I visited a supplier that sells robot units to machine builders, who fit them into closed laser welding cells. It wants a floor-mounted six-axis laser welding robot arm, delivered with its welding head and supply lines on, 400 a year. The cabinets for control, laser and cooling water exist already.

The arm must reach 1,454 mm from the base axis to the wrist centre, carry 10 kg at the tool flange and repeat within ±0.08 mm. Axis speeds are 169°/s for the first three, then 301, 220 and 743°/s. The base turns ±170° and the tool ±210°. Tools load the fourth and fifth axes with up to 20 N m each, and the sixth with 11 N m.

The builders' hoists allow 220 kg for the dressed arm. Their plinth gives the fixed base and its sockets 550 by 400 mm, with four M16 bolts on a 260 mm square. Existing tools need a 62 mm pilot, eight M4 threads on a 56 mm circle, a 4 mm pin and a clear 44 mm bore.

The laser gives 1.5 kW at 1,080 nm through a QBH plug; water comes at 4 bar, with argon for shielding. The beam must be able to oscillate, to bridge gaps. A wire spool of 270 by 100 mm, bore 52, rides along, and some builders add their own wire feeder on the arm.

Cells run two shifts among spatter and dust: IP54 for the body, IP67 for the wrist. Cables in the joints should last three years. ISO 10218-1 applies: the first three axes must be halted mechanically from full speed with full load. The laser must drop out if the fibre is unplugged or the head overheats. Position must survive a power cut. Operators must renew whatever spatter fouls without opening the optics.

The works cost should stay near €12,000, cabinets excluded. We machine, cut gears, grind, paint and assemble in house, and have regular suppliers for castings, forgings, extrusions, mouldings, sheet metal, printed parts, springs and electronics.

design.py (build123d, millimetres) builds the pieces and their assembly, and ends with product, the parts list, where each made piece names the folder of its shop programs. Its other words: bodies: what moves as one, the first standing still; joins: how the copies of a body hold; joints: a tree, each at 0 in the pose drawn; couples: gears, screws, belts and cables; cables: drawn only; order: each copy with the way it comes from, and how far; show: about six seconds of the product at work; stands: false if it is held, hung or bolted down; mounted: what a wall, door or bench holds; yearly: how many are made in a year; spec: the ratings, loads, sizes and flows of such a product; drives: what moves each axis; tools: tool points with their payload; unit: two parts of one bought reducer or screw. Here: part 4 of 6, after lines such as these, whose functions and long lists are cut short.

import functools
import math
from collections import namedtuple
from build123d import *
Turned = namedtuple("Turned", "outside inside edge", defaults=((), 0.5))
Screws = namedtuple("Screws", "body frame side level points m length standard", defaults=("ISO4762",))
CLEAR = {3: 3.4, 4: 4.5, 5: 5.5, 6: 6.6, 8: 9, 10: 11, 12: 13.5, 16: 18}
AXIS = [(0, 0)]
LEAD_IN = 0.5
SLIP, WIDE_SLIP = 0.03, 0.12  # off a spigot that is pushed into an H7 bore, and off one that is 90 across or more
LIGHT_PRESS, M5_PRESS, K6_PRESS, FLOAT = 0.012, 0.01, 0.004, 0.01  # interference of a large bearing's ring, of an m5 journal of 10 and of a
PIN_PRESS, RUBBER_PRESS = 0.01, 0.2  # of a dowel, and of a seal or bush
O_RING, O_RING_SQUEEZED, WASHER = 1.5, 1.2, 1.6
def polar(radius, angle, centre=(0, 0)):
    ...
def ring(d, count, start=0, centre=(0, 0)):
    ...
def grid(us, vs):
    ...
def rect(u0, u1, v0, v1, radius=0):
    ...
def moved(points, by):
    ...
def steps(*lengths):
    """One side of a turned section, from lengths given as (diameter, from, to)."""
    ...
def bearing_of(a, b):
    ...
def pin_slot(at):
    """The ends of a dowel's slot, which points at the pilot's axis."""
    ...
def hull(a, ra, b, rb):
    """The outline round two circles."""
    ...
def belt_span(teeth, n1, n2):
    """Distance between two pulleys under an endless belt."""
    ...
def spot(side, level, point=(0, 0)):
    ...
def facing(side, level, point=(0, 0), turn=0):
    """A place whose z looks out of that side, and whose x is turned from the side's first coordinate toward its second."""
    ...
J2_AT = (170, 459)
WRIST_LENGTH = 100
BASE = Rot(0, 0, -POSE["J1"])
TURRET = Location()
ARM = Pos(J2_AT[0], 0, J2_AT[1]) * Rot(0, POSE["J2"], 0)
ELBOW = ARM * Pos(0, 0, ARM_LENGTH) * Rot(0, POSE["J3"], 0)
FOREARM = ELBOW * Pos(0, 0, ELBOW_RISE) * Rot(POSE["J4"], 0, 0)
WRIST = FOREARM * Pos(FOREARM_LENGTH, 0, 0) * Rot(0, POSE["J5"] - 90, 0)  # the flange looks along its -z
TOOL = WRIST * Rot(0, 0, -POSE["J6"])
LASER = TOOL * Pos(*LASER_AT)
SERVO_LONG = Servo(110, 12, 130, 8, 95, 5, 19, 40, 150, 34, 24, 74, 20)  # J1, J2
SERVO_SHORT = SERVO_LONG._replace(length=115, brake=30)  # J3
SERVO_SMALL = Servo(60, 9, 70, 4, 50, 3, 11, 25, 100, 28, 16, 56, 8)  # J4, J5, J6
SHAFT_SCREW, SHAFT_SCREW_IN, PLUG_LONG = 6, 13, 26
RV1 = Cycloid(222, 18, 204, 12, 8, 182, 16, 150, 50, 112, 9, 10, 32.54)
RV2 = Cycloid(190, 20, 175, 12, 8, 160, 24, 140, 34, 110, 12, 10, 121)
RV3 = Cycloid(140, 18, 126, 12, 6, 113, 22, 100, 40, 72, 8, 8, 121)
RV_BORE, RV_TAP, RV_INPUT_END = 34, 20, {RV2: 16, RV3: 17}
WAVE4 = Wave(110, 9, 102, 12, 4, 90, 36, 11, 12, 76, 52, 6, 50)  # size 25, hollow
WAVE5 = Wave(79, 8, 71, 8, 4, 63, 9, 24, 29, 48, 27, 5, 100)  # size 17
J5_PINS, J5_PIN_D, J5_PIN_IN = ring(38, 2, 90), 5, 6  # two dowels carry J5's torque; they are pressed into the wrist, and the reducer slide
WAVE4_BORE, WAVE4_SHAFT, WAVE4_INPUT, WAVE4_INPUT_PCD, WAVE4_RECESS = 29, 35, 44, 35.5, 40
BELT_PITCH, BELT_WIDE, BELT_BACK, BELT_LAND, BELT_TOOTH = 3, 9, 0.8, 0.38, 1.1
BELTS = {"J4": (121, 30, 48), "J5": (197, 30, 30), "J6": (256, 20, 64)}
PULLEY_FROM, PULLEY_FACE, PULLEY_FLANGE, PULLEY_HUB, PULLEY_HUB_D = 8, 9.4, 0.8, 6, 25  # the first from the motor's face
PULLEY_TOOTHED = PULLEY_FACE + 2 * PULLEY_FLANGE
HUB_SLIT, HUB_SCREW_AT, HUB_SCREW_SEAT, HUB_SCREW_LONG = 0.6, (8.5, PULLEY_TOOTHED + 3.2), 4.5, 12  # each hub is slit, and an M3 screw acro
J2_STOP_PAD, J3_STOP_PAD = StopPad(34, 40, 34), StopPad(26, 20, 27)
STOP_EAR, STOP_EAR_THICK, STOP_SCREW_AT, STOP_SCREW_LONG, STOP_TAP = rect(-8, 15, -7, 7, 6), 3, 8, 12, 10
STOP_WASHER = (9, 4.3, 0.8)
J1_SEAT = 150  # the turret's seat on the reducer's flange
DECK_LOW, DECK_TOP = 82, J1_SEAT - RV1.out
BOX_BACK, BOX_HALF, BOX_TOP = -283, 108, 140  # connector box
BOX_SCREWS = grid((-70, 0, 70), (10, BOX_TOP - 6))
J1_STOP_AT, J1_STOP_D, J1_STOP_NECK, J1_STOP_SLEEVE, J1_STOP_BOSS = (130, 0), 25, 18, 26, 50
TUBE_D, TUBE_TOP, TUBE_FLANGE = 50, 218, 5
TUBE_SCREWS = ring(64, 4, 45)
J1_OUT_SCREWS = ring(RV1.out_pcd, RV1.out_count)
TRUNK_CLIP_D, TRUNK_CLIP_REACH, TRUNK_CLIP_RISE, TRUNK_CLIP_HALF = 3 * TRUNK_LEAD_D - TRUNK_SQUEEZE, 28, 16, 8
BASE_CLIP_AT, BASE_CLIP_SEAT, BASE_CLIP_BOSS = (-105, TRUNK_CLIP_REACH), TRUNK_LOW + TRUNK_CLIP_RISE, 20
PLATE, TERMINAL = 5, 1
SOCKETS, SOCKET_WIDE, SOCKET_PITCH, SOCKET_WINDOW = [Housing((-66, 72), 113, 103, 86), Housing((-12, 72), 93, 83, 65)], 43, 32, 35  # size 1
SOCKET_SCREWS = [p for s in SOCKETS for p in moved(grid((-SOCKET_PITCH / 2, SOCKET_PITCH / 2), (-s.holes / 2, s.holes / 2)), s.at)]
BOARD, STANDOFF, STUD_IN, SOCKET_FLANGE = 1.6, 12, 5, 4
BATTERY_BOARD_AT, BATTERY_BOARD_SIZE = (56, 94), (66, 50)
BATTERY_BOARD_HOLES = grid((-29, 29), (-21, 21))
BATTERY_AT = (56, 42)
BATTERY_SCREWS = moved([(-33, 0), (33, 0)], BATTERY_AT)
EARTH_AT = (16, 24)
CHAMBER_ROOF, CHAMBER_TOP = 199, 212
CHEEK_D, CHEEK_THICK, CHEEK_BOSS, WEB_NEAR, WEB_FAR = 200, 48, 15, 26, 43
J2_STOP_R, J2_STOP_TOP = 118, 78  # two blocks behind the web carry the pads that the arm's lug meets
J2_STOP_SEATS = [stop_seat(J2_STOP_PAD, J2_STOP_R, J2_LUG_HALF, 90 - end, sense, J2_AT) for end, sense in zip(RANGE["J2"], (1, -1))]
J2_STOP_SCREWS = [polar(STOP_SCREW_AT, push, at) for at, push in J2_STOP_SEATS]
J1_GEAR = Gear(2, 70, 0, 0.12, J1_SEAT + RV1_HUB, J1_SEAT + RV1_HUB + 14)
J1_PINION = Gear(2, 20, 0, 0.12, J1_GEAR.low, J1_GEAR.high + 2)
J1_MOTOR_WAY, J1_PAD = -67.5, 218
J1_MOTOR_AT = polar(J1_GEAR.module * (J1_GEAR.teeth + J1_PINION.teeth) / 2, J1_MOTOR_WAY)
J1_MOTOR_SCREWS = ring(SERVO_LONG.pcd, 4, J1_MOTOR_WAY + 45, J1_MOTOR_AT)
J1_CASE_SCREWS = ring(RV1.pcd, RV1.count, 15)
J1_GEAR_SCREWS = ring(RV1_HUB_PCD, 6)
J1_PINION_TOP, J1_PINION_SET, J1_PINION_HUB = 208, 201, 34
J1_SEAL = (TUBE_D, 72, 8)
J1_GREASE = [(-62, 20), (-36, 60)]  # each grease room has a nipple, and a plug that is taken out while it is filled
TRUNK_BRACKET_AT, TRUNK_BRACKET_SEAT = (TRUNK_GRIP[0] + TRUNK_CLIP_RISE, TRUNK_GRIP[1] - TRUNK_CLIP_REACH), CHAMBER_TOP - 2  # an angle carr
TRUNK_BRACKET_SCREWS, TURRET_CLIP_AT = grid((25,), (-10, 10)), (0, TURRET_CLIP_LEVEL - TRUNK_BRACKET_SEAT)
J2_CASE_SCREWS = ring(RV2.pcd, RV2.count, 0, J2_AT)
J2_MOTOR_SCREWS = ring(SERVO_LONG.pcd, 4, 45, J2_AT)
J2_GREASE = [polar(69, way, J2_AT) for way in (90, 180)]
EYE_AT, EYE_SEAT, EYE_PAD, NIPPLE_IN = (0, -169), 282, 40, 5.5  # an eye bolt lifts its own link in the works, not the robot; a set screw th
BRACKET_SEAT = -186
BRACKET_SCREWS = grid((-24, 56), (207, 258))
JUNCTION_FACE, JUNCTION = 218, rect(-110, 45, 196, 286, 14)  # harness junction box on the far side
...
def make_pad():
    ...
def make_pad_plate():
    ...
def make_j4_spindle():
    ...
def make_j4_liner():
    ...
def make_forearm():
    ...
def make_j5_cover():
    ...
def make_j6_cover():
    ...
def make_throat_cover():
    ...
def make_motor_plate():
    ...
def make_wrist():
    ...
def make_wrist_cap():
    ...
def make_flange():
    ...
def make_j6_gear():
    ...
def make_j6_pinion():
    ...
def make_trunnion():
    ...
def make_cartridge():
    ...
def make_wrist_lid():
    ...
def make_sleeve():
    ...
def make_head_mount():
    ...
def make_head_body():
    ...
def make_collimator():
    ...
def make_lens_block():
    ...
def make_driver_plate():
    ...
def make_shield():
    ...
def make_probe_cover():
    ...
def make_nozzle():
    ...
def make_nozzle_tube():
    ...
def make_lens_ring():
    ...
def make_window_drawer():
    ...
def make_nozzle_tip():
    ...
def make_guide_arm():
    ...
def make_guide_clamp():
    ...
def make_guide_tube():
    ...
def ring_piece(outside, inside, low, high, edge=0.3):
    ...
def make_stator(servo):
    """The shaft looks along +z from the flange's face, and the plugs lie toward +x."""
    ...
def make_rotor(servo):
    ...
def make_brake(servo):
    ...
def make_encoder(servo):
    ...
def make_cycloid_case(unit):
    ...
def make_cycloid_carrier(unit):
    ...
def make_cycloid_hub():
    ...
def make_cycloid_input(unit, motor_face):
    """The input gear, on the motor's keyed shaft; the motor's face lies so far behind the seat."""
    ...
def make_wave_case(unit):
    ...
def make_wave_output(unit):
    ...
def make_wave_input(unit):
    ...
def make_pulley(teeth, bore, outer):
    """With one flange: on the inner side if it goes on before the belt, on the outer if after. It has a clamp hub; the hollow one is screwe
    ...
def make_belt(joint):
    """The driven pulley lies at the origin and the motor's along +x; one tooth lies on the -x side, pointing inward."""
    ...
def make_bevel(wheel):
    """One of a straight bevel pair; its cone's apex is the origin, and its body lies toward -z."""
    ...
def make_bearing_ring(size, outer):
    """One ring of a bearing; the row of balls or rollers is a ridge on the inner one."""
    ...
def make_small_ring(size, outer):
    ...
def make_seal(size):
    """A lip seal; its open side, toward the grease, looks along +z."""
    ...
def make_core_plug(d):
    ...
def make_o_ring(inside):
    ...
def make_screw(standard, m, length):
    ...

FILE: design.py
def make_thumb_screw():
    """DIN 653, M3."""
    with BuildPart() as screw:
        lathe(Turned(steps((3, -THUMB_SCREW, 0), (12, 0, 2.5)), edge=0.3))
        drum(0.8, "Z", 0, 2.5, ring(12.2, 24), Mode.SUBTRACT)
    return screw.part


def make_nut(m):
    flats, high = NUTS[m]
    with BuildPart() as nut:
        slab(hexagon(flats), "Z", 0, high)
        spun([(m / 2, 0), (flats / 2, 0), (0.6 * flats, 0.07 * flats), (0.6 * flats, high - 0.07 * flats), (flats / 2, high), (m / 2, high)], Mode.INTERSECT)
    return nut.part

def make_dowel(d, length):
    return turned_piece(Turned(steps((d + PIN_PRESS, 0, length)), edge=0.4))


def make_spring_pin(d, length):
    """ISO 8752; it is a tenth larger when free, and closes its slit as it is driven in."""
    with BuildPart() as pin:
        lathe(Turned(steps((d + 0.09, 0, length)), steps((0.6 * d, 0, length)), 0.2))
        slab(rect(0, d, -0.1, 0.1), "Z", 0, length, Mode.SUBTRACT)
    return pin.part


def make_standoff():
    with BuildPart() as standoff:
        slab(hexagon(5.5), "Z", 0, STANDOFF)
        drum(3, "Z", -STUD_IN, 0)
        drum(3, "Z", 2, STANDOFF, mode=Mode.SUBTRACT)
    return standoff.part


def make_grease_nipple():
    """DIN 71412 A, M6."""
    with BuildPart() as nipple:
        spun([(1.25, -NIPPLE_IN), (3, -NIPPLE_IN), (3, 3), (2.45, 4.4), (2.45, 5.8), (3.25, 6.8), (3.25, 7.9), (1.6, 10.5), (0, 10.5), (0, 3), (1.25, 3)])
        slab(hexagon(7), "Z", 0, 3)
    return nipple.part


def make_fitting():
    """A push-in fitting, M5, for a tube of 6."""
    with BuildPart() as fitting:
        slab(hexagon(12), "Z", 0, 4)
        lathe(Turned(steps((5, -FITTING_IN, 0), (11.8, 0, 16.5), (7.9, 16.5, 17.6), (10, 17.6, FITTING_HIGH)), edge=0.4))
        drum(2.5, "Z", -FITTING_IN, 2, mode=Mode.SUBTRACT)
        drum(HOSE_D + 0.2, "Z", 2, FITTING_HIGH, mode=Mode.SUBTRACT)
    return fitting.part


# ---------------------------------------------------------------- bought: electrics, optics and the spool
def make_p_clip(bore=HARNESS_D + 0.4, reach=CLIP_REACH, rise=CLIP_RISE):
    """Its screw is at the origin, and the cable runs along y."""
    loop = (reach, rise)
    with BuildPart() as clip:
        drum(2 * rise - 0.4, "Y", -7.5, 7.5, [loop])
        slab(rect(-7.5, reach, -7.5, 7.5, 6), "Z", 0, CLIP_LEGS)
        drum(bore, "Y", -8, 8, [loop], Mode.SUBTRACT)
        drum(6.4, "Z", 0, CLIP_LEGS, mode=Mode.SUBTRACT)
    return clip.part


def make_socket(housing):
    """A bulkhead housing with its inserts and locking lever."""
    half, end = SOCKET_WIDE / 2, housing.window / 2
    contacts = [(4, grid((-9, 0, 9), (-28, -14))), (2.5, grid(range(-9, 10, 6), range(2, 31, 7)))] if housing is SOCKETS[0] else [(1.6, grid(range(-10, 11, 4), range(-21, 22, 7)))]
    with BuildPart() as socket:
        slab(rect(-half, half, -housing.long / 2, housing.long / 2, 4), "Z", 0, SOCKET_FLANGE)
        slab(rect(-half, half, -end - 3.5, end + 3.5, 4), "Z", SOCKET_FLANGE, 29)
        slab(rect(-17, 17, 0.5 - end, end - 0.5, 2), "Z", -16, 0)
        slab(rect(-18, 18, -end, end, 2), "Z", 14, 29, Mode.SUBTRACT)
        for d, points in contacts:
            drum(d, "Z", 14, 24, points)
        for side in (-1, 1):
            slab([(5 - end, 12, 3), (end - 5, 12, 3), (end - 12, 27, 3), (12 - end, 27, 3)], "X", side * half, side * (half + 2.5))
        drum(CLEAR[4], "Z", 0, SOCKET_FLANGE, grid((-SOCKET_PITCH / 2, SOCKET_PITCH / 2), (-housing.holes / 2, housing.holes / 2)), Mode.SUBTRACT)
    return socket.part


def make_battery():
    with BuildPart() as battery:
        slab(rect(-27, 27, -16, 16, 3), "Z", 0, 18)
        slab(slot_outline((-33, 0), (33, 0), 9), "Z", 0, LID)
        drum(CLEAR[3], "Z", 0, LID, [(-33, 0), (33, 0)], Mode.SUBTRACT)
    return battery.part


def make_ring_terminal():
    with BuildPart() as terminal:
        slab(hull((0, 0), 4, (-8, 0), 2), "Z", 0, TERMINAL)
        drum(4.6, "X", -13, -6, [(0, 2.3)])
        drum(4.3, "Z", 0, TERMINAL, mode=Mode.SUBTRACT)
    return terminal.part


def make_gland():
    """A cable gland, M32; its nut squeezes the insert round the harness's leads, which are drawn as one."""
    with BuildPart() as gland:
        lathe(Turned(steps((GLAND_D, -GLAND_IN, 0), (GLAND_FLATS - 2, 0, GLAND_HIGH)), edge=1))
        for low, high in ((0, 5), (11, GLAND_HIGH - 7)):
            slab(hexagon(GLAND_FLATS), "Z", low, high)
        drum(HARNESS_D + 0.1, "Z", -GLAND_IN, GLAND_HIGH, mode=Mode.SUBTRACT)
    return gland.part


def make_bush(hole, cable, length):
    """A rubber cable bush; its collar lies on z = 0."""
    return turned_piece(Turned(steps((hole + RUBBER_PRESS, -length, 0), (hole + 2, 0, 2)), steps((cable + 0.1, -length, 2)), 0.3))


def make_split_bush(hole, squeeze, leads):
    with BuildPart() as bush:
        lathe(Turned(steps((hole + squeeze, -REAR_BUSH_LONG, 0), (hole + 4, 0, 2)), edge=0.3))
        for lead, at in leads.items():
            drum(ELBOW_SOCKETS[lead][0] + 0.1, "Z", -REAR_BUSH_LONG, 2, [at], Mode.SUBTRACT)
    return bush.part


def sockets(table):
    for d, *at in table.values():
        drum(d + 6, "Z", BLOCK_HIGH - BLOCK_COLLAR, BLOCK_HIGH, [at])
        drum(d + 0.4, "Z", BLOCK_HIGH - 2, BLOCK_HIGH, [at], Mode.SUBTRACT)


def make_turret_block():
    """Its flange lies in the junction box, with the arm harness's socket; the others look into the bowl."""
    with BuildPart() as block:
        slab(BULKHEAD_FLANGE, "Z", -SOCKET_FLANGE, 0)
        slab(BULKHEAD_BODY, "Z", 0, BLOCK_HIGH - BLOCK_COLLAR)
        sockets(TURRET_SOCKETS)
        drum(HARNESS_D + 6, "Z", -SOCKET_FLANGE - BLOCK_COLLAR, -SOCKET_FLANGE, [(JUNCTION_GLAND[0] - JUNCTION_BLOCK[0], 0)])
        drum(CLEAR[4], "Z", -SOCKET_FLANGE, 0, BULKHEAD_HOLES, Mode.SUBTRACT)
    return block.part


def make_elbow_block():
    with BuildPart() as block:
        slab(BLOCK_BODY, "Z", 0, BLOCK_HIGH - BLOCK_COLLAR)
        slab(slot_outline(*BLOCK_EARS, 10), "Z", 0, SOCKET_FLANGE)
        sockets(ELBOW_SOCKETS)
        drum(CLEAR[4], "Z", 0, SOCKET_FLANGE, BLOCK_EARS, Mode.SUBTRACT)
    return block.part


def make_gland_nut():
    with BuildPart() as nut:
        slab(hexagon(GLAND_FLATS), "Z", 0, 5)
        drum(GLAND_D, "Z", 0, 5, mode=Mode.SUBTRACT)
    return nut.part


def make_galvo():
    wide, high = (size / 2 for size in GALVO_MIRROR)
    with BuildPart() as galvo:
        lathe(Turned(steps((3, high - GALVO_REACH - 1, -14), (OPTIC_BORE - SLIP, -14, GALVO_LONG))))
        slab(slot_outline(*GALVO_SCREWS, 9), "Z", 0, GALVO_FLANGE)
        slab([(*polar(r, 45, polar(w, -45)), 0) for r, w in ((-wide, -0.8), (-wide, 0.8), (wide, 0.8), (wide, -0.8))], "Z", -GALVO_REACH - high, high - GALVO_REACH)
        drum(CLEAR[3], "Z", 0, GALVO_FLANGE, GALVO_SCREWS, Mode.SUBTRACT)
    return galvo.part


def make_scanner_driver():
    with BuildPart() as driver:
        slab(SCANNER_DRIVER, "Z", 0, SCANNER_DRIVER_HIGH)
        slab(slot_outline(*SCANNER_EARS, 9), "Z", 0, LID)
        drum(SCANNER_SOCKET_D, "Z", -DRIVER_PLATE_THICK - 2, 0, SCANNER_SOCKETS)
        drum(CLEAR[3], "Z", 0, LID, SCANNER_EARS, Mode.SUBTRACT)
    return driver.part


def make_fold_mirror():
    """A flanged plug whose mirror, at 45 degrees, looks along +x and -y."""
    with BuildPart() as mount:
        drum(OPTIC_BORE - FLOAT, "Z", -MIRROR_LONG, 0)
        slab(MIRROR_FLANGE, "Z", 0, MIRROR_THICK)
        slab([(*polar(r, 45, polar(w, -45)), 0) for r, w in ((-12, 0), (-12, 12), (12, 12), (12, 0))], "Z", -MIRROR_REACH - 9, 9 - MIRROR_REACH, Mode.SUBTRACT)
        drum(CLEAR[3], "Z", 0, MIRROR_THICK, MIRROR_HOLES, Mode.SUBTRACT)
        slab(slot_outline(*pin_slot(MIRROR_PIN_AT), MIRROR_PIN[0] + 2 * PIN_PRESS), "Z", 0, MIRROR_THICK, Mode.SUBTRACT)
    return mount.part


def make_lens(d, thick, crown):
    r = (d - 0.1) / 2
    with BuildPart() as lens:
        with BuildSketch(Plane.XZ):
            with BuildLine():
                Polyline((0, thick), (0, 0), (r, 0), (r, thick - crown))
                RadiusArc((0, thick), (r, thick - crown), (r * r + crown * crown) / (2 * crown)) if crown else Line((0, thick), (r, thick))
            make_face()
        revolve(axis=Axis.Z)
    return lens.part


def make_fibre_socket():
    """A QBH receiver; its ring locks the plug's bayonet."""
    with BuildPart() as socket:
        slab(rect(-16, 16, -20, 20, 3), "Z", 0, SOCKET_FLANGE)
        lathe(Turned(steps((BEAM_BORE - SLIP, -8, 0), (28, 0, FIBRE_SOCKET_HIGH - 22), (33, FIBRE_SOCKET_HIGH - 22, FIBRE_SOCKET_HIGH)), edge=0.8))
        drum(10, "Z", -8, FIBRE_SOCKET_HIGH, mode=Mode.SUBTRACT)
        drum(QBH_NOSE_D + SLIP, "Z", FIBRE_SOCKET_HIGH - QBH_NOSE - 1, FIBRE_SOCKET_HIGH, mode=Mode.SUBTRACT)
        drum(CLEAR[3], "Z", 0, SOCKET_FLANGE, QBH_HOLES, Mode.SUBTRACT)
    return socket.part


def make_fibre_plug():
    """The fibre's QBH plug; its water ports look along +y."""
    with BuildPart() as plug:
        lathe(Turned([*steps((QBH_NOSE_D, -QBH_NOSE, 0), (QBH_D, 0, QBH_LONG - 35)), (FIBRE_D + 5, QBH_LONG)]))
        drum(HOSE_D + 4, "Y", 0, QBH_D, grid((0,), QBH_PORTS))
        drum(HOSE_D + 0.2, "Y", QBH_D - 4, QBH_D, grid((0,), QBH_PORTS), Mode.SUBTRACT)
    return plug.part


def make_probe():
    return turned_piece(Turned(steps((3.9, -9.5, -0.2))))


def make_lamp():
    with BuildPart() as lamp:
        spun([(0, -LAMP_STEM), (3, -LAMP_STEM), (3, 0), (5, 0), (5, 8), (6.5, 8), (6.5, 24), (9, 27), (9, 44, 4), (0, 44)])
    return lamp.part


def make_spool():
    barrel, hub = SPOOL_BARREL / 2, SPOOL_BORE / 2
    with BuildPart() as spool:
        half = [(barrel - 5, 0), (barrel, 0), (barrel, 2), (SPOOL_D / 2 - 4, 2), (SPOOL_D / 2 - 4, 0), (SPOOL_D / 2, 0, 1.5), (SPOOL_D / 2, SPOOL_FLANGE, 1.5), (barrel, SPOOL_FLANGE)]
        spun(half + [(r, SPOOL_WIDE - z, *rest) for r, z, *rest in half[::-1]])
        drum(SPOOL_BORE + 14, "Z", 0, SPOOL_WIDE)
        spoke = slab(rect(hub + 2, barrel - 3, -2, 2), "Z", 1, SPOOL_WIDE - 1, Mode.PRIVATE)
        cap = slab(rect(hub + 2, barrel - 3, -6, 6), "Z", 4, 7, Mode.PRIVATE)
        rib = slab(rect(barrel - 1, SPOOL_D / 2 - 3, -0.8, 0.8), "Z", 0.6, 3, Mode.PRIVATE)
        both = [Location(), Location((0, 0, SPOOL_WIDE), (180, 0, 0))]
        add([Rot(0, 0, 360 * k / SPOOL_SPOKES) * web for k in range(SPOOL_SPOKES) for web in (spoke, *(side * cap for side in both))])
        add([Rot(0, 0, 360 * k / SPOOL_RIBS) * side * rib for k in range(SPOOL_RIBS) for side in both])
        drum(SPOOL_BORE, "Z", 0, SPOOL_WIDE, mode=Mode.SUBTRACT)
    return spool.part


def make_filler_wire():
    return ring_piece(WIRE_PACK_D, SPOOL_BARREL, SPOOL_FLANGE, SPOOL_WIDE - SPOOL_FLANGE, 0)


def make_knob():
    with BuildPart() as knob:
        spun([(0, -KNOB_IN), (5, -KNOB_IN), (5, 0), (KNOB_D / 2, 0), (KNOB_D / 2, KNOB_HIGH, 3), (KNOB_D / 2 - 12, KNOB_HIGH), (KNOB_D / 2 - 14, KNOB_HIGH - 3), (0, KNOB_HIGH - 3)])
        drum(18, "Z", 5, KNOB_HIGH, ring(KNOB_D + 13, 8), Mode.SUBTRACT)
    return knob.part


def make_hanger_spring(length, coils):
    """An extension spring with closed eyes, whose middles lie at the origin and so far up z."""
    r, wire = (SPRING_D - SPRING_WIRE) / 2, SPRING_WIRE / 2
    coil = Helix((length - 2 * r) / coils, length - 2 * r, r, (0, 0, r), mode=Mode.PRIVATE)
    with BuildPart() as spring:
        with BuildSketch(Plane(coil @ 0, z_dir=coil % 0)):
            Circle(wire)
        sweep(path=coil, is_frenet=True)
        for eye, tail in ((0, r), (length, length - r)):
            with Locations(Location((0, 0, eye), (0, 90, 0))):
                Torus(r, wire)
            drum(SPRING_WIRE + 0.3, "X", -1.2, r + 1.2, [(0, tail)])
    return spring.part


# ---------------------------------------------------------------- places
def pattern(frame, side, level, points, turn=0):
    return [frame * facing(side, level, p, turn) for p in points]


def up(z, turn=0):
    return Pos(0, 0, z) * Rot(0, 0, turn)


def hanger(k):
    """In the elbow's coordinates: the rod's place, the saddle's, the spring's between their eyes, and the spring's length."""
    (x, y, z), (at, slope) = ROD_FEET[k], SADDLES[k]
    rod, saddle = Pos(x, y, z - ROD_IN) * Rot(0, 0, ROD_TURNS[k]), Pos(*at) * Rot(0, -slope, 0)
    eye = polar(ROD_EYE, -ROD_LEAN, polar(ROD_LONG, 90 - ROD_LEAN, polar(ROD_BEND, 180 - ROD_LEAN, (ROD_BEND, ROD_IN + ROD_RISE))))
    low = saddle * up(SADDLE_EYE + 1.6)
    seen = (rod.inverse() * low).position
    top = (rod * Pos(spot("Y", 0, polar(ROD_EYE, bearing_of(eye, (seen.X, seen.Z)), eye)))).position
    way, r = (top - low.position).normalized(), (SPRING_D - SPRING_WIRE) / 2
    spring = Plane(low.position + way * r, Vector(0, 1, 0).cross(way), way).location
    return rod, saddle, spring, round((top - low.position).length - 2 * r + (ROD_D + SPRING_WIRE) / 2 + 0.2, 1)


def belt_drive(joint, frame, side, level, at, way):
    """Places of the driven pulley, the belt and the motor's pulley; level is that of the motor's face."""
    teeth, small, _ = BELTS[joint]
    driven = frame * facing(side, level, at, way) * up(PULLEY_FROM)
    return driven, driven * up((PULLEY_TOOTHED - BELT_WIDE) / 2), driven * Pos(belt_span(*BELTS[joint]), 0, 0) * up(0, teeth % 2 * 180 / small)


def hub_screw(pulley):
    return pulley * facing("+Y", HUB_SCREW_SEAT, HUB_SCREW_AT)


MOTORS = {
    "J1": TURRET * facing("-Z", J1_PAD, J1_MOTOR_AT, J1_MOTOR_WAY - 90),
    "J2": TURRET * facing("+Y", -CHEEK_BOSS, J2_AT, -90),
    "J3": ELBOW * facing("+Y", J3_MOTOR_FACE, turn=-90),
    "J4": ELBOW * facing("-X", CASE_FRONT, J4_MOTOR_AT, -90),
    **{j: FOREARM * facing(side, s * CHEEK_FACE, MOTOR_AT[j], 180) for j, (side, s) in MOTOR_SIDE.items()},
}
DRIVES = {"J4": belt_drive("J4", ELBOW, "-X", CASE_FRONT, J4_AT, J4_MOTOR_WAY), **{j: belt_drive(j, FOREARM, side, s * CHEEK_FACE, J5_AT, MOTOR_WAY[j]) for j, (side, s) in MOTOR_SIDE.items()}}
J1_INPUT = TURRET * up(0, J1_MOTOR_WAY)
J1_PINION_TURN = J1_MOTOR_WAY + 180 / J1_PINION.teeth
J1_SHAFT = TURRET * Pos(*J1_MOTOR_AT) * up(0, J1_PINION_TURN)
J2_UNIT, J3_UNIT = TURRET * facing("+Y", CHEEK_THICK, J2_AT, -90), ELBOW * facing("+Y", ELBOW_FAR, turn=-90)
J4_SHAFT = FOREARM * facing("+X", 0)
J6_SHAFT_PLACE = WRIST * Pos(*J6_SHAFT_AT) * up(0, 90)
TRUNNION_PLACE = WRIST * facing("+Y", 0)
CONNECTORS = BASE * facing("+X", BOX_BACK - PLATE)
GLANDS = [TURRET * facing("+Y", JUNCTION_FACE + LID, JUNCTION_GLAND), ELBOW * facing("-Z", HOOD_GLAND_SEAT, HOOD_BOTTOM_HOLE)]
REAR_BUSH = ELBOW * facing("-X", REAR_BUSH_SEAT, HOOD_REAR_HOLE)
TURRET_BLOCK, ELBOW_BLOCK = TURRET * facing("-Y", JUNCTION_FLOOR, JUNCTION_BLOCK), ELBOW * facing("+Y", HOOD_SEAT, HOOD_BLOCK)
TRUNK_BRACKET = TURRET * Pos(*TRUNK_BRACKET_AT, TRUNK_BRACKET_SEAT)
DRIVER = LASER * facing("-Y", DRIVER_SEAT, HEAD_BOARD_AT)
BEAM = LASER * Pos(*BEAM_OUT)
MIRRORS = [LASER * facing("-X", COLLIMATOR_BACK, MIRROR_AT[0], -90), LASER * facing("+X", MIRROR_FLOOR, MIRROR_AT[1])]
LENS_RINGS = [LASER * facing("+Z", BODY_TOP, BEAM_IN), LASER * facing("-Z", BODY_LOW, BEAM_OUT)]
FIBRE_PLUG = LASER * facing("+Y", BODY_FAR + FIBRE_SOCKET_HIGH, FIBRE_AT)
SPOOL_HUB = TURRET * facing("-Y", BRACKET_SEAT - BRACKET_THICK, SPOOL_AT)
SPOOL = SPOOL_HUB * up(GUARD_BACK + HUB_FLANGE + BRAKE_GAP, 20)
REAR_PAD, FRONT_PAD = ELBOW * Pos(*REAR_PAD_AT, REAR_PAD_SEAT), ELBOW * Pos(*FRONT_PAD_AT, FRONT_PAD_SEAT)
HANGERS = [hanger(k) for k in range(2)]
CLIPS = pattern(ARM, "+Y", ARM_CLIP_FACE, ARM_CLIPS)
MOTOR_PLATES = [FOREARM * facing("-Y", level, MOTOR_AT[j]) for j, level in (("J5", -CHEEK_FACE), ("J6", CHEEK_FACE + MOTOR_PLATE_THICK))]

SCREWS = {
    "Tube screw": Screws("base", BASE, "-Z", DECK_LOW - TUBE_FLANGE, TUBE_SCREWS, 5, 12),
    "J1 carrier screw": Screws("base", BASE, "-Z", DECK_LOW, J1_OUT_SCREWS, 10, 35),
    "Base clip screw": Screws("base", BASE, "-Z", BASE_CLIP_SEAT - CLIP_LEGS, [BASE_CLIP_AT], 6, 10),
    "Connector plate screw": Screws("base", CONNECTORS, "-Z", 0, BOX_SCREWS, 5, 12),
    "Socket screw": Screws("base", CONNECTORS, "-Z", -SOCKET_FLANGE, SOCKET_SCREWS, 4, 8),
    "Battery board screw": Screws("base", CONNECTORS, "+Z", PLATE + STANDOFF + BOARD, moved(BATTERY_BOARD_HOLES, BATTERY_BOARD_AT), 3, 6),
    "Battery screw": Screws("base", CONNECTORS, "+Z", PLATE + LID, BATTERY_SCREWS, 3, 6),
    "Earth screw": Screws("base", CONNECTORS, "+Z", PLATE + TERMINAL, [EARTH_AT], 4, 6),
    "Centre gear screw": Screws("J1 input", J1_INPUT, "+Z", J1_GEAR.high - 5, J1_GEAR_SCREWS, 5, 16),
    "Pinion set screw": Screws("J1 rotor", J1_SHAFT, "-X", -SERVO_LONG.shaft / 2 - 8, [(0, J1_PINION_SET)], 5, 8, "ISO4026"),
    "J1 case screw": Screws("turret", TURRET, "-Z", J1_SEAT - RV1.flange, J1_CASE_SCREWS, 8, 30),
    "J1 motor screw": Screws("turret", TURRET, "+Z", J1_PAD + SERVO_LONG.flange, J1_MOTOR_SCREWS, 8, 25),
    "J2 case screw": Screws("turret", TURRET, "+Y", CHEEK_THICK + RV2.flange, J2_CASE_SCREWS, 8, 35),
    "J2 motor screw": Screws("turret", TURRET, "-Y", -CHEEK_BOSS - SERVO_LONG.flange, J2_MOTOR_SCREWS, 8, 25),
    "J2 stop screw": Screws("turret", TURRET, "+Y", J2_STOP_TOP + STOP_EAR_THICK + STOP_WASHER[2], J2_STOP_SCREWS, 4, STOP_SCREW_LONG),
    "Junction screw": Screws("turret", TURRET, "+Y", JUNCTION_FACE + LID, JUNCTION_SCREWS, 5, 10),
    "Turret eye plug": Screws("turret", TURRET, "+Z", EYE_SEAT, [EYE_AT], 8, 12, "ISO4026"),
    "Turret block screw": Screws("turret", TURRET_BLOCK, "-Z", -SOCKET_FLANGE, BULKHEAD_HOLES, 4, 12),
    "Turret clip screw": Screws("turret", TRUNK_BRACKET, "-X", -CLIP_LEGS, [TURRET_CLIP_AT], 6, 10),
    "Trunk bracket screw": Screws("turret", TRUNK_BRACKET, "+Z", PLATE, TRUNK_BRACKET_SCREWS, 5, 12),
    "Bracket screw": Screws("turret", TURRET, "-Y", BRACKET_SEAT - BRACKET_THICK, BRACKET_SCREWS, 8, 16),
    "Spindle screw": Screws("turret", TURRET, "+Y", BRACKET_SEAT, [SPOOL_AT], 12, 30),
    "J2 input screw": Screws("J2 rotor", J2_UNIT, "+Z", RV_INPUT_END[RV2], AXIS, SHAFT_SCREW, 50),
    "J2 carrier screw": Screws("upper arm", ARM, "+Y", J2_OUT_HEADS, J2_OUT_SCREWS, 10, 50),
    "J3 carrier screw": Screws("upper arm", ARM, "+Y", J3_OUT_HEADS, J3_OUT_SCREWS, 8, 35),
    "Clip screw": Screws("upper arm", ARM, "+Y", ARM_CLIP_FACE + CLIP_LEGS, ARM_CLIPS, 6, 10),
    "J3 input screw": Screws("J3 rotor", J3_UNIT, "+Z", RV_INPUT_END[RV3], AXIS, SHAFT_SCREW, 70),
    "J3 case screw": Screws("elbow", ELBOW, "+Y", ELBOW_FAR + RV3.flange, J3_CASE_SCREWS, 6, 30),
    "J3 plate screw": Screws("elbow", ELBOW, "-Y", J3_MOTOR_FACE + 6, J3_PLATE_SCREWS, 6, 16),
    "J3 motor screw": Screws("elbow", ELBOW, "-Y", J3_MOTOR_FACE - SERVO_SHORT.flange, J3_MOTOR_SCREWS, 8, 20),
    "J3 stop screw": Screws("elbow", ELBOW, "+Y", J3_STOP_TOP + STOP_EAR_THICK + STOP_WASHER[2], J3_STOP_SCREWS, 4, STOP_SCREW_LONG),
    "Neck cover screw": Screws("elbow", ELBOW, "-Y", NECK_SEAT - LID, NECK_SCREWS, 3, 8),
    "Elbow eye plug": Screws("elbow", ELBOW, "+Z", ELBOW_EYE_SEAT, [ELBOW_EYE_AT], 6, 12, "ISO4026"),
    "J4 case screw": Screws("elbow", ELBOW, "-X", J4_SEAT - WAVE4.flange, J4_CASE_SCREWS, 4, 16),
    "J4 motor screw": Screws("elbow", ELBOW, "-X", CASE_FLOOR - MOTOR_WASHER[2], J4_MOTOR_SCREWS, 4, 16),
    "Belt cover screw": Screws("elbow", ELBOW, "-X", BELT_COVER_HEADS, CASE_SCREWS, 4, 16),
    "Hood screw": Screws("elbow", ELBOW, "+Y", HOOD_HEADS, HOOD_SCREWS, 4, 12),
    "Elbow block screw": Screws("elbow", ELBOW_BLOCK, "+Z", SOCKET_FLANGE, BLOCK_EARS, 4, 12),
    "Pad plate screw": Screws("elbow", REAR_PAD, "+Z", REAR_PAD_PLATE, REAR_PAD_SCREWS, 6, 20),
    "Rear pad screw": Screws("elbow", REAR_PAD, "+Z", REAR_PAD_PLATE + PAD_THICK + WASHER, PAD_SCREWS, 6, 25),
    "Front pad screw": Screws("elbow", FRONT_PAD, "+Z", PAD_THICK + WASHER, PAD_SCREWS, 6, 25),
    "J4 pulley screw": Screws("J4 input", DRIVES["J4"][0], "+Z", PULLEY_TOOTHED, ring(WAVE4_INPUT_PCD, 6), 3, 16),
    "J4 output screw": Screws("forearm", J4_SHAFT, "+Z", J4_OUT_HEADS, J4_OUT_SCREWS, 6, 30),
    "Root screw": Screws("forearm", FOREARM, "+X", ROOT_INSIDE, ROOT_SCREWS, 6, 25),
    "Throat screw": Screws("forearm", FOREARM, "+X", FORK_FROM + LID, THROAT_SCREWS, 3, 8),
    "J5 case screw": Screws("forearm", FOREARM, "-Y", J5_SEAT - WAVE5.flange, J5_CASE_SCREWS, WAVE5.screw, 16),

    **{f"{j} {name}": Screws("forearm", FOREARM, side, s * level, points, m, length) for j, (side, s) in MOTOR_SIDE.items() for name, level, points, m, length in (
        ("motor screw", CHEEK_FACE + MOTOR_PLATE_THICK, ring(SERVO_SMALL.pcd, 4, 45, MOTOR_AT[j]), 4, 12),
        ("plate screw", CHEEK_FACE + MOTOR_PLATE_THICK, moved(MOTOR_PLATE_SCREWS, MOTOR_AT[j]), 4, 10),
        ("cover screw", COVER_HEADS, COVER_SCREWS, 3, 10))},
    "J5 output screw": Screws("wrist", WRIST, "+Y", J5_OUT_HEADS, J5_OUT_SCREWS, WAVE5.out_screw, 20),
    "Cartridge set screw": Screws("wrist", WRIST, "-X", CARTRIDGE_SET_HEADS, CARTRIDGE_SETS, 5, CARTRIDGE_SET_LONG, "ISO4026"),
    "Wrist lid screw": Screws("wrist", WRIST, "+Z", WRIST_TOP + LID, WRIST_LID_SCREWS, 3, 8),
    "Trunnion screw": Screws("wrist", WRIST, "+Y", TRUNNION_HEADS, TRUNNION_SCREWS, 3, 20, "ISO7380"),
    "Cap screw": Screws("wrist", WRIST, "-Z", CAP_HEADS, CAP_SCREWS, 5, 16),
    "J6 gear screw": Screws("tool", TOOL, "+Z", J6_GEAR.high, J6_GEAR_SCREWS, 3, 12),
    "Tool screw": Screws("tool", TOOL, "-Z", MOUNT_HEADS, TOOL_SCREWS, 4, 12),
    "Mount screw": Screws("tool", LASER, "-X", BODY_LEFT - MOUNT_LEG, MOUNT_SCREWS, 6, 20),
    "Collimator screw": Screws("tool", LASER, "+Z", COLLIMATOR_HEADS, COLLIMATOR_SCREWS, 4, 20),
    "Fibre socket screw": Screws("tool", LASER, "+Y", BODY_FAR + SOCKET_FLANGE, SOCKET_HOLES, 3, 10),
    "First mirror screw": Screws("tool", MIRRORS[0], "+Z", MIRROR_THICK, MIRROR_HOLES, 3, 8, "ISO7380"),
    "Second mirror screw": Screws("tool", MIRRORS[1], "+Z", MIRROR_THICK, MIRROR_HOLES, 3, 8, "ISO7380"),
    "Head clip screw": Screws("tool", LASER, "+Y", BODY_FAR + CLIP_LEGS, [HEAD_CLIP], 6, 10),
    "Blanking screw": Screws("tool", LASER, "-Y", BODY_NEAR, SPARE_HOLES, 3, 6, "ISO7380"),
    "Focus set screw": Screws("tool", BEAM, "+Y", NOZZLE_D / 2 - SLIP / 2, SLIDE_SETS, 3, 4, "ISO4026"),
    "Scanner driver screw": Screws("tool", DRIVER, "+Z", LID, SCANNER_EARS, 3, 8),
    "First galvo screw": Screws("tool", LASER, "+Y", BODY_FAR + GALVO_FLANGE, moved(GALVO_SCREWS, GALVO_AT[0]), 3, 8),
    "Second galvo screw": Screws("tool", LASER, "-Z", BODY_LOW - GALVO_FLANGE, moved(GALVO_SCREWS, GALVO_AT[1]), 3, 8),
    "Block screw": Screws("tool", LASER, "-Z", BLOCK_HEADS, BLOCK_SCREWS, 4, 60),
    "Nozzle screw": Screws("tool", LASER, "-Z", BLOCK_LOW - NOZZLE_FLANGE, NOZZLE_SCREWS, 3, 10),
    "Probe cover screw": Screws("tool", LASER, "-Y", BLOCK_PLAN[0][1] - LID, PROBE_SCREWS, 3, 6),
    "Guide arm screw": Screws("tool", LASER, "-Y", BLOCK_PLAN[0][1] - GUIDE_THICK, GUIDE_SCREWS, 4, 10),
    "Guide clamp screw": Screws("tool", LASER, "-Y", BLOCK_PLAN[0][1] - GUIDE_THICK, GUIDE_CLAMP_SCREWS, 4, 12),
    "Guide set screw": Screws("tool", LASER, "+X", GUIDE_AT[0] + GUIDE_D / 2 + 5, [(GUIDE_AT[1], GUIDE_SET)], 4, 5, "ISO4026"),
    "Shield screw": Screws("tool", LASER, "+X", BODY_RIGHT + SHIELD_THICK, SHIELD_SCREWS, 4, 12),
    "Driver plate screw": Screws("tool", LASER, "-Y", DRIVER_HEADS, DRIVER_SCREWS, 4, 12),
    "Head board screw": Screws("tool", DRIVER, "+Z", STANDOFF + BOARD, HEAD_BOARD_HOLES, 3, 6),
    "Upper cover screw": Screws("tool", LASER, "+Z", DRIVER_BOX[2][1], DRIVER_TOP_SCREWS, 3, 8),
    "Lower cover screw": Screws("tool", LASER, "-Z", DRIVER_BOX[0][1], DRIVER_EDGE_SCREWS, 3, 8),
}
PLACES = {
    **{name: pattern(s.frame, s.side, s.level, s.points) for name, s in SCREWS.items()},
    **{f"Large servo {part}": [MOTORS["J1"], MOTORS["J2"]] for part in ("stator", "brake", "encoder")},
    **{f"Small servo {part}": [MOTORS[j] for j in BELTS] for part in ("stator", "brake", "encoder")},
    "Small servo rotor": [DRIVES[j][2] * up(-PULLEY_FROM) for j in BELTS],
    "Large servo rotor": [TURRET * facing("-Z", J1_PAD, J1_MOTOR_AT, J1_PINION_TURN), MOTORS["J2"]],
    "Pulley 30": [DRIVES["J4"][2], DRIVES["J5"][2]],
    "Hub screw": [hub_screw(DRIVES[j][k]) for j, k in (("J4", 2), ("J5", 2), ("J5", 0), ("J6", 2), ("J6", 0))],
    "J5 pin": pattern(WRIST, "+Y", J5_FACE - J5_PIN_IN, J5_PINS),
    "Motor plate": MOTOR_PLATES,
    **{f"Pinion bearing {ring_}": [J6_SHAFT_PLACE * up(z) for z in J6_SHAFT_BEARINGS] for ring_ in ("inner", "outer")},
    **{f"Bevel bearing {ring_}": [TRUNNION_PLACE * up(z) for z in TRUNNION_BEARINGS] for ring_ in ("inner", "outer")},
    "Standoff": pattern(CONNECTORS, "+Z", PLATE, moved(BATTERY_BOARD_HOLES, BATTERY_BOARD_AT)) + pattern(DRIVER, "+Z", 0, HEAD_BOARD_HOLES),
    **{name: [TURRET * facing("+Z", CHAMBER_TOP - 2, J1_GREASE[k]), TURRET * facing("-Y", -CHEEK_BOSS, J2_GREASE[k]), ELBOW * facing("-X", 2 - ELBOW_D / 2, J3_GREASE[k]), WRIST * facing("+X", *WRIST_GREASE[k])] for k, name in enumerate(("Grease nipple", "Grease plug"))},
    "Core plug": pattern(ARM, "+Y", ARM_CORE_FACE, ARM_CORE_HOLES) + pattern(ELBOW, "+Y", NECK_CORE_FACE, [NECK_CORE_HOLE]),
    "J2 stop pad": [TURRET * facing("+Y", J2_STOP_TOP, *seat) for seat in J2_STOP_SEATS],
    "J3 stop pad": [ELBOW * facing("+Y", J3_STOP_TOP, *seat) for seat in J3_STOP_SEATS],
    "Stop washer": pattern(TURRET, "+Y", J2_STOP_TOP + STOP_EAR_THICK, J2_STOP_SCREWS) + pattern(ELBOW, "+Y", J3_STOP_TOP + STOP_EAR_THICK, J3_STOP_SCREWS),
    "Gland": GLANDS,
    "Gland nut": [gland * facing("-Z", -wall) for gland, wall in zip(GLANDS, (LID, HOOD_WALL))],
    "J4 motor washer": pattern(ELBOW, "-X", CASE_FLOOR, J4_MOTOR_SCREWS),
    "Harness clip": [*CLIPS, LASER * facing("+Y", BODY_FAR, HEAD_CLIP, 180)],
    "Trunk clip": [BASE * facing("-Z", BASE_CLIP_SEAT, BASE_CLIP_AT, -90), TRUNK_BRACKET * facing("-X", 0, TURRET_CLIP_AT)],
    "Feeder pad": [REAR_PAD * up(REAR_PAD_PLATE), FRONT_PAD],
    "Pad washer": pattern(REAR_PAD, "+Z", REAR_PAD_PLATE + PAD_THICK, PAD_SCREWS) + pattern(FRONT_PAD, "+Z", PAD_THICK, PAD_SCREWS),
    "Hanger rod": [ELBOW * h[0] for h in HANGERS],
    "Rod set screw": [ELBOW * facing(*place) for place in ROD_SETS],
    "Saddle": [ELBOW * h[1] for h in HANGERS],
    "Galvanometer": [LASER * facing("+Y", BODY_FAR, GALVO_AT[0]), LASER * facing("-Z", BODY_LOW, GALVO_AT[1])],
    "Fold mirror": MIRRORS,
    "Mirror pin": [mirror * Pos(*MIRROR_PIN_AT, MIRROR_THICK - MIRROR_PIN[1]) for mirror in MIRRORS],
    "Mount pin": pattern(TOOL, "+X", MOUNT_FACE - MOUNT_PIN[1] / 2, MOUNT_PINS),
    "Lens ring": LENS_RINGS,
    "Lens O-ring": [place * up(LENS_RING.outside[-1][1] + O_RING_SQUEEZED / 2) for place in LENS_RINGS],
    "Drawer screw": pattern(LASER, "+Y", BLOCK_FAR + DRAWER_FRONT, DRAWER_SCREWS),
    "Window": [BEAM * up(level) for level in (WINDOW_SEAT, FIXED_WINDOW_SEAT)],
    "Window O-ring": [BEAM * up(level - O_RING_SQUEEZED / 2) for level in (DRAWER_TOP, FOCUS_SEAT)],
    "Temperature probe": [LASER * facing("-Y", BLOCK_PLAN[0][1], PROBE_AT), LASER * facing("+Y", BODY_FAR, SECOND_PROBE_AT)],
    "Beam plug": [LASER * facing("-Y", BODY_NEAR, (BEAM_OUT[0], BEAM_LEVEL)), LASER * facing("+X", BODY_RIGHT, (BEAM_IN[1], BEAM_LEVEL))],
    "Wire fitting": [LASER * facing("+Z", BODY_TOP, WIRE_AT), LASER * facing("-Z", BODY_LOW, WIRE_AT), LASER * facing("+Z", GUIDE_CLAMP_TOP, GUIDE_AT, 30)],
    "Hose fitting": pattern(LASER, "-X", BLOCK_PLAN[0][0], grid((WATER_Y,), WATER_LEVELS)) + pattern(LASER, "+Y", BLOCK_FAR, grid((WATER_X,), WATER_LEVELS) + [(BEAM_OUT[0], GAS_LEVEL)]) + pattern(LASER, "+Y", BODY_FAR, BODY_WATER),
}


def placed(name, piece):
    return [place * piece for place in PLACES[name]]


def screws(name):
    return placed(name, make_screw(SCREWS[name].standard, SCREWS[name].m, SCREWS[name].length))


if __name__ == "__main__":
    assembly = Compound(children=[
        BASE * make_base(),  # Base-1
        BASE * make_j1_tube(),  # J1 tube-1
        BASE * Pos(*J1_STOP_AT) * make_j1_stop_pin(),  # J1 stop pin-1
        BASE * Pos(*J1_STOP_AT) * make_j1_stop_sleeve(),  # J1 stop sleeve-1
        *placed("J2 stop pad", make_stop_pad(J2_STOP_PAD)),  # J2 stop pad
        *placed("J3 stop pad", make_stop_pad(J3_STOP_PAD)),  # J3 stop pad
        *placed("Stop washer", ring_piece(*STOP_WASHER[:2], 0, STOP_WASHER[2], 0)),  # Stop washer
        CONNECTORS * make_connector_plate(),  # Connector plate-1
        CONNECTORS * facing("-Z", 0, SOCKETS[0].at) * make_socket(SOCKETS[0]),  # Power socket-1
        CONNECTORS * facing("-Z", 0, SOCKETS[1].at) * make_socket(SOCKETS[1]),  # Socket-1
        *placed("Standoff", make_standoff()),  # Standoff
        CONNECTORS * Pos(*BATTERY_BOARD_AT, PLATE + STANDOFF) * make_battery_board(),  # Battery board-1
        CONNECTORS * Pos(*BATTERY_AT, PLATE) * make_battery(),  # Battery-1
        CONNECTORS * Pos(*EARTH_AT, PLATE) * make_ring_terminal(),  # Earth terminal-1
        BASE * facing("-Z", J1_SEAT) * make_cycloid_carrier(RV1),  # J1 reducer carrier-1
        TURRET * facing("-Z", J1_SEAT, turn=15) * make_cycloid_case(RV1),  # J1 reducer case-1
        J1_INPUT * facing("-Z", J1_SEAT) * make_cycloid_hub(),  # J1 reducer input-1
        J1_INPUT * make_centre_gear(),  # Centre gear-1
        J1_SHAFT * make_j1_pinion(),  # J1 pinion-1
        TURRET * make_turret(),  # Turret-1
        TURRET * facing("-Z", CHAMBER_ROOF + LEAD_IN + J1_SEAL[2]) * make_seal(J1_SEAL),  # J1 seal-1
        *placed("Large servo stator", make_stator(SERVO_LONG)),  # Large servo stator
        *placed("Large servo rotor", make_rotor(SERVO_LONG)),  # Large servo rotor
        *placed("Large servo brake", make_brake(SERVO_LONG)),  # Large servo brake
        *placed("Large servo encoder", make_encoder(SERVO_LONG)),  # Large servo encoder
        *placed("Grease nipple", make_grease_nipple()),  # Grease nipple
        *placed("Grease plug", make_screw("ISO4762", 6, 6)),  # Grease plug
        *screws("Turret eye plug"),  # Turret eye plug
        TURRET * facing("-Y", JUNCTION_FACE + LID) * make_junction_cover(),  # Junction cover-1
        *placed("Gland", make_gland()),  # Gland
        *placed("Gland nut", make_gland_nut()),  # Gland nut
        TURRET_BLOCK * make_turret_block(),  # Turret connector block-1
        TRUNK_BRACKET * make_trunk_bracket(),  # Trunk bracket-1
        *placed("Trunk clip", make_p_clip(TRUNK_CLIP_D, TRUNK_CLIP_REACH, TRUNK_CLIP_RISE)),  # Trunk clip
        J2_UNIT * make_cycloid_case(RV2),  # J2 reducer case-1
        J2_UNIT * make_cycloid_input(RV2, CHEEK_THICK + CHEEK_BOSS),  # J2 reducer input-1
        ARM * facing("+Y", CHEEK_THICK) * make_cycloid_carrier(RV2),  # J2 reducer carrier-1
        ARM * make_upper_arm(),  # Upper arm-1
        *placed("Core plug", make_core_plug(ARM_PLUG)),  # Core plug
        *placed("Harness clip", make_p_clip()),  # Harness clip
        ARM * facing("+Y", ELBOW_FAR, J3_AT) * make_cycloid_carrier(RV3),  # J3 reducer carrier-1
        J3_UNIT * make_cycloid_case(RV3),  # J3 reducer case-1
        J3_UNIT * make_cycloid_input(RV3, ELBOW_FAR - J3_MOTOR_FACE),  # J3 reducer input-1
        ELBOW * make_elbow(),  # Elbow-1
        ELBOW * facing("-Y", ELBOW_NEAR) * make_j3_motor_plate(),  # J3 motor plate-1
        MOTORS["J3"] * make_stator(SERVO_SHORT),  # Elbow servo stator-1
        MOTORS["J3"] * make_rotor(SERVO_SHORT),  # Elbow servo rotor-1
        MOTORS["J3"] * make_brake(SERVO_SHORT),  # Elbow servo brake-1
        MOTORS["J3"] * make_encoder(SERVO_SHORT),  # Elbow servo encoder-1
        ELBOW * facing("-Y", NECK_SEAT) * make_neck_cover(),  # Neck cover-1
        *screws("Elbow eye plug"),  # Elbow eye plug
        REAR_PAD * make_pad_plate(),  # Pad plate-1
        *placed("Feeder pad", make_pad()),  # Feeder pad
        *placed("Pad washer", ring_piece(12, 6.4, 0, WASHER, 0)),  # Pad washer
        ELBOW_BLOCK * make_elbow_block(),  # Elbow connector block-1
        ELBOW * make_hood(),  # Hood-1
        REAR_BUSH * make_split_bush(REAR_BUSH_D, REAR_BUSH_SQUEEZE, REAR_HOLES),  # Rear bush-1
        *placed("J4 motor washer", ring_piece(*MOTOR_WASHER[:2], 0, MOTOR_WASHER[2], 0)),  # J4 motor washer
        ELBOW * make_belt_cover(),  # Belt cover-1
        ELBOW * facing("+X", 0, J4_AT) * make_j4_liner(),  # J4 liner-1
        ELBOW * facing("-X", LINER_FROM, J4_AT) * make_split_bush(LINER_D - 2 * LINER_WALL, LINER_BUSH_SQUEEZE, LINER_HOLES),  # Liner bush-1
        *placed("Small servo stator", make_stator(SERVO_SMALL)),  # Small servo stator
        *placed("Small servo rotor", make_rotor(SERVO_SMALL)),  # Small servo rotor
        *placed("Small servo brake", make_brake(SERVO_SMALL)),  # Small servo brake
        *placed("Small servo encoder", make_encoder(SERVO_SMALL)),  # Small servo encoder
        *placed("Pulley 30", make_pulley(BELTS["J5"][1], SERVO_SMALL.shaft, False)),  # Pulley 30
        DRIVES["J4"][0] * make_pulley(BELTS["J4"][2], WAVE4_BORE, True),  # Pulley 48-1
        DRIVES["J5"][0] * make_pulley(BELTS["J5"][2], SERVO_SMALL.shaft, True),  # Driven pulley 30-1
        DRIVES["J6"][2] * make_pulley(BELTS["J6"][1], SERVO_SMALL.shaft, True),  # Pulley 20-1
        DRIVES["J6"][0] * make_pulley(BELTS["J6"][2], J6_SHAFT_D, False),  # Pulley 64-1
        *placed("Hub screw", make_screw("ISO4762", 3, HUB_SCREW_LONG)),  # Hub screw
        DRIVES["J4"][1] * make_belt("J4"),  # J4 belt-1
        DRIVES["J5"][1] * make_belt("J5"),  # J5 belt-1
        DRIVES["J6"][1] * make_belt("J6"),  # J6 belt-1
        ELBOW * facing("+X", J4_SEAT, J4_AT) * make_wave_case(WAVE4),  # J4 reducer case-1
        ELBOW * facing("+X", J4_SEAT, J4_AT, J4_MOTOR_WAY) * make_wave_input(WAVE4),  # J4 wave generator-1
        J4_SHAFT * up(J4_SEAT, 30) * make_wave_output(WAVE4),  # J4 flexspline-1
        J4_SHAFT * make_j4_spindle(),  # J4 spindle-1
        J4_SHAFT * up(J4_BEARING_AT) * make_bearing_ring(J4_BEARING, False),  # J4 bearing inner-1
        J4_SHAFT * up(J4_BEARING_AT) * make_bearing_ring(J4_BEARING, True),  # J4 bearing outer-1
        J4_SHAFT * facing("-Z", BARREL_FRONT - LEAD_IN) * make_seal(J4_SEAL),  # J4 seal-1
        FOREARM * make_forearm(),  # Forearm-1
        FOREARM * facing("-Y", J5_SEAL_AT, J5_AT) * make_seal(J5_SEAL),  # J5 seal-1
        FOREARM * facing("+X", FORK_FROM) * make_throat_cover(),  # Throat cover-1
        *placed("Motor plate", make_motor_plate()),  # Motor plate
        FOREARM * make_j5_cover(),  # J5 cover-1
        FOREARM * make_j6_cover(),  # J6 cover-1
        FOREARM * facing("+Y", J5_SEAT, J5_AT, MOTOR_WAY["J5"]) * make_wave_case(WAVE5),  # J5 reducer case-1
        FOREARM * facing("+Y", J5_SEAT, J5_AT, MOTOR_WAY["J5"]) * make_wave_input(WAVE5),  # J5 wave generator-1
        WRIST * facing("+Y", J5_SEAT) * make_wave_output(WAVE5),  # J5 flexspline-1
        *placed("J5 pin", make_dowel(J5_PIN_D, 2 * J5_PIN_IN)),  # J5 pin
        WRIST * make_wrist(),  # Wrist-1
        WRIST * make_sleeve(),  # Wrist sleeve-1
        WRIST * up(WRIST_TOP) * make_wrist_lid(),  # Wrist lid-1
        WRIST * Pos(*CARTRIDGE_AT) * make_cartridge(),  # Pinion cartridge-1
        WRIST * Pos(*CARTRIDGE_AT, CARTRIDGE_FLOOR) * ring_piece(CARTRIDGE_D - 0.2, 25, 0, SHIM, 0),  # Cartridge shim-1
        TRUNNION_PLACE * make_trunnion(),  # Trunnion-1
        TRUNNION_PLACE * up(J5_BEARING_AT) * make_bearing_ring(J5_BEARING, False),  # J5 bearing inner-1
        TRUNNION_PLACE * up(J5_BEARING_AT) * make_bearing_ring(J5_BEARING, True),  # J5 bearing outer-1
        *placed("Bevel bearing inner", make_small_ring(BEARING_6000, False)),  # Bevel bearing inner
        *placed("Bevel bearing outer", make_small_ring(BEARING_6000, True)),  # Bevel bearing outer

        TRUNNION_PLACE * facing("-Z", TRUNNION_BEARINGS[1] - 0.25) * make_seal(BEVEL_SEAL),  # Bevel seal-1
        TRUNNION_PLACE * up(TRUNNION_BEARINGS[0] - SHIM) * ring_piece(SHOULDER_D, J6_SHAFT_D + 0.1, 0, SHIM, 0),  # Bevel shim-1
        WRIST * facing("-Y", J6_SHAFT_AT[1]) * make_bevel(False),  # Bevel pinion-1
        J6_SHAFT_PLACE * make_bevel(True),  # Bevel wheel-1
        J6_SHAFT_PLACE * make_j6_pinion(),  # J6 pinion-1
        J6_SHAFT_PLACE * facing("+X", -BEVEL_PIN[1] / 2, (0, BEVEL_PIN_AT)) * make_spring_pin(*BEVEL_PIN),  # Bevel pin-1
        *placed("Pinion bearing inner", make_small_ring(BEARING_6000, False)),  # Pinion bearing inner
        *placed("Pinion bearing outer", make_small_ring(BEARING_6000, True)),  # Pinion bearing outer
        J6_SHAFT_PLACE * ring_piece(SHOULDER_D, J6_SHAFT_D + 0.1, J6_SHAFT_BEARINGS[0] + BEARING_6000[2], J6_SHAFT_BEARINGS[1]),  # Bearing spacer-1
        WRIST * up(J6_BEARING_AT) * make_bearing_ring(J6_BEARING, True),  # J6 bearing outer-1
        TOOL * up(J6_BEARING_AT) * make_bearing_ring(J6_BEARING, False),  # J6 bearing inner-1
        WRIST * make_wrist_cap(),  # Wrist cap-1
        WRIST * up(CAP_FACE + 0.3) * make_seal(J6_SEAL),  # J6 seal-1
        TOOL * make_flange(),  # Flange-1
        TOOL * make_j6_gear(),  # J6 gear-1
        TOOL * up(FLANGE_TOP + NOSE_GROOVE / 2) * make_o_ring(NOSE_D - O_RING + O_RING_SQUEEZED),  # Sleeve O-ring-1
        TOOL * Pos(*TOOL_PIN[0], -WRIST_LENGTH - 5) * make_dowel(4, 10),  # Tool pin-1
        TOOL * make_head_mount(),  # Head mount-1
        LASER * make_head_body(),  # Head body-1
        LASER * make_collimator(),  # Collimator housing-1
        LASER * facing("+Y", BODY_FAR, FIBRE_AT) * make_fibre_socket(),  # Fibre socket-1
        FIBRE_PLUG * make_fibre_plug(),  # Fibre plug-1
        *placed("Fold mirror", make_fold_mirror()),  # Fold mirror
        *placed("Mirror pin", make_dowel(*MIRROR_PIN)),  # Mirror pin
        *placed("Mount pin", make_dowel(*MOUNT_PIN)),  # Mount pin
        LASER * facing("+X", BODY_RIGHT, (BODY_WATER_TURN, BODY_WATER[0][1])) * make_screw("ISO4026", 5, 5),  # Water plug-1
        *placed("Lens ring", make_lens_ring()),  # Lens ring
        *placed("Lens O-ring", make_o_ring(LENS_D - 2 * O_RING)),  # Lens O-ring
        *placed("Beam plug", make_core_plug(BEAM_PLUG)),  # Beam plug
        LASER * facing("-Z", COLLIMATOR_LENS, BEAM_IN) * make_lens(LENS_D, LENS_THICK, 2),  # Collimating lens-1
        *placed("Galvanometer", make_galvo()),  # Galvanometer
        LASER * make_lens_block(),  # Lens block-1
        BEAM * up(FOCUS_SEAT) * make_lens(LENS_D, LENS_THICK, 1),  # Focusing lens-1
        LASER * make_window_drawer(),  # Window drawer-1
        *placed("Drawer screw", make_thumb_screw()),  # Drawer screw
        *placed("Window", make_lens(WINDOW_D, WINDOW_THICK, 0)),  # Window
        *placed("Window O-ring", make_o_ring(WINDOW_D - 2 * O_RING)),  # Window O-ring
        BEAM * make_nozzle(),  # Nozzle-1
        BEAM * make_nozzle_tube(),  # Nozzle tube-1
        BEAM * make_nozzle_tip(),  # Nozzle tip-1
        *placed("Hose fitting", make_fitting()),  # Hose fitting
        *placed("Wire fitting", make_fitting()),  # Wire fitting
        *placed("Temperature probe", make_probe()),  # Temperature probe
        LASER * facing("-Y", BLOCK_PLAN[0][1]) * make_probe_cover(),  # Probe cover-1
        LASER * facing("-Y", BLOCK_PLAN[0][1]) * make_guide_arm(),  # Guide arm-1
        LASER * make_guide_clamp(),  # Guide clamp-1
        LASER * Pos(*GUIDE_AT, GUIDE_TOP) * Rot(0, 180, 0) * make_guide_tube(),  # Guide tube-1
        LASER * facing("+X", BODY_RIGHT) * make_shield(),  # Shield-1
        LASER * make_driver_plate(),  # Driver plate-1
        LASER * facing("+Y", BODY_NEAR, DRIVER_CABLE) * make_bush(*DRIVER_BUSH),  # Lead bush-1
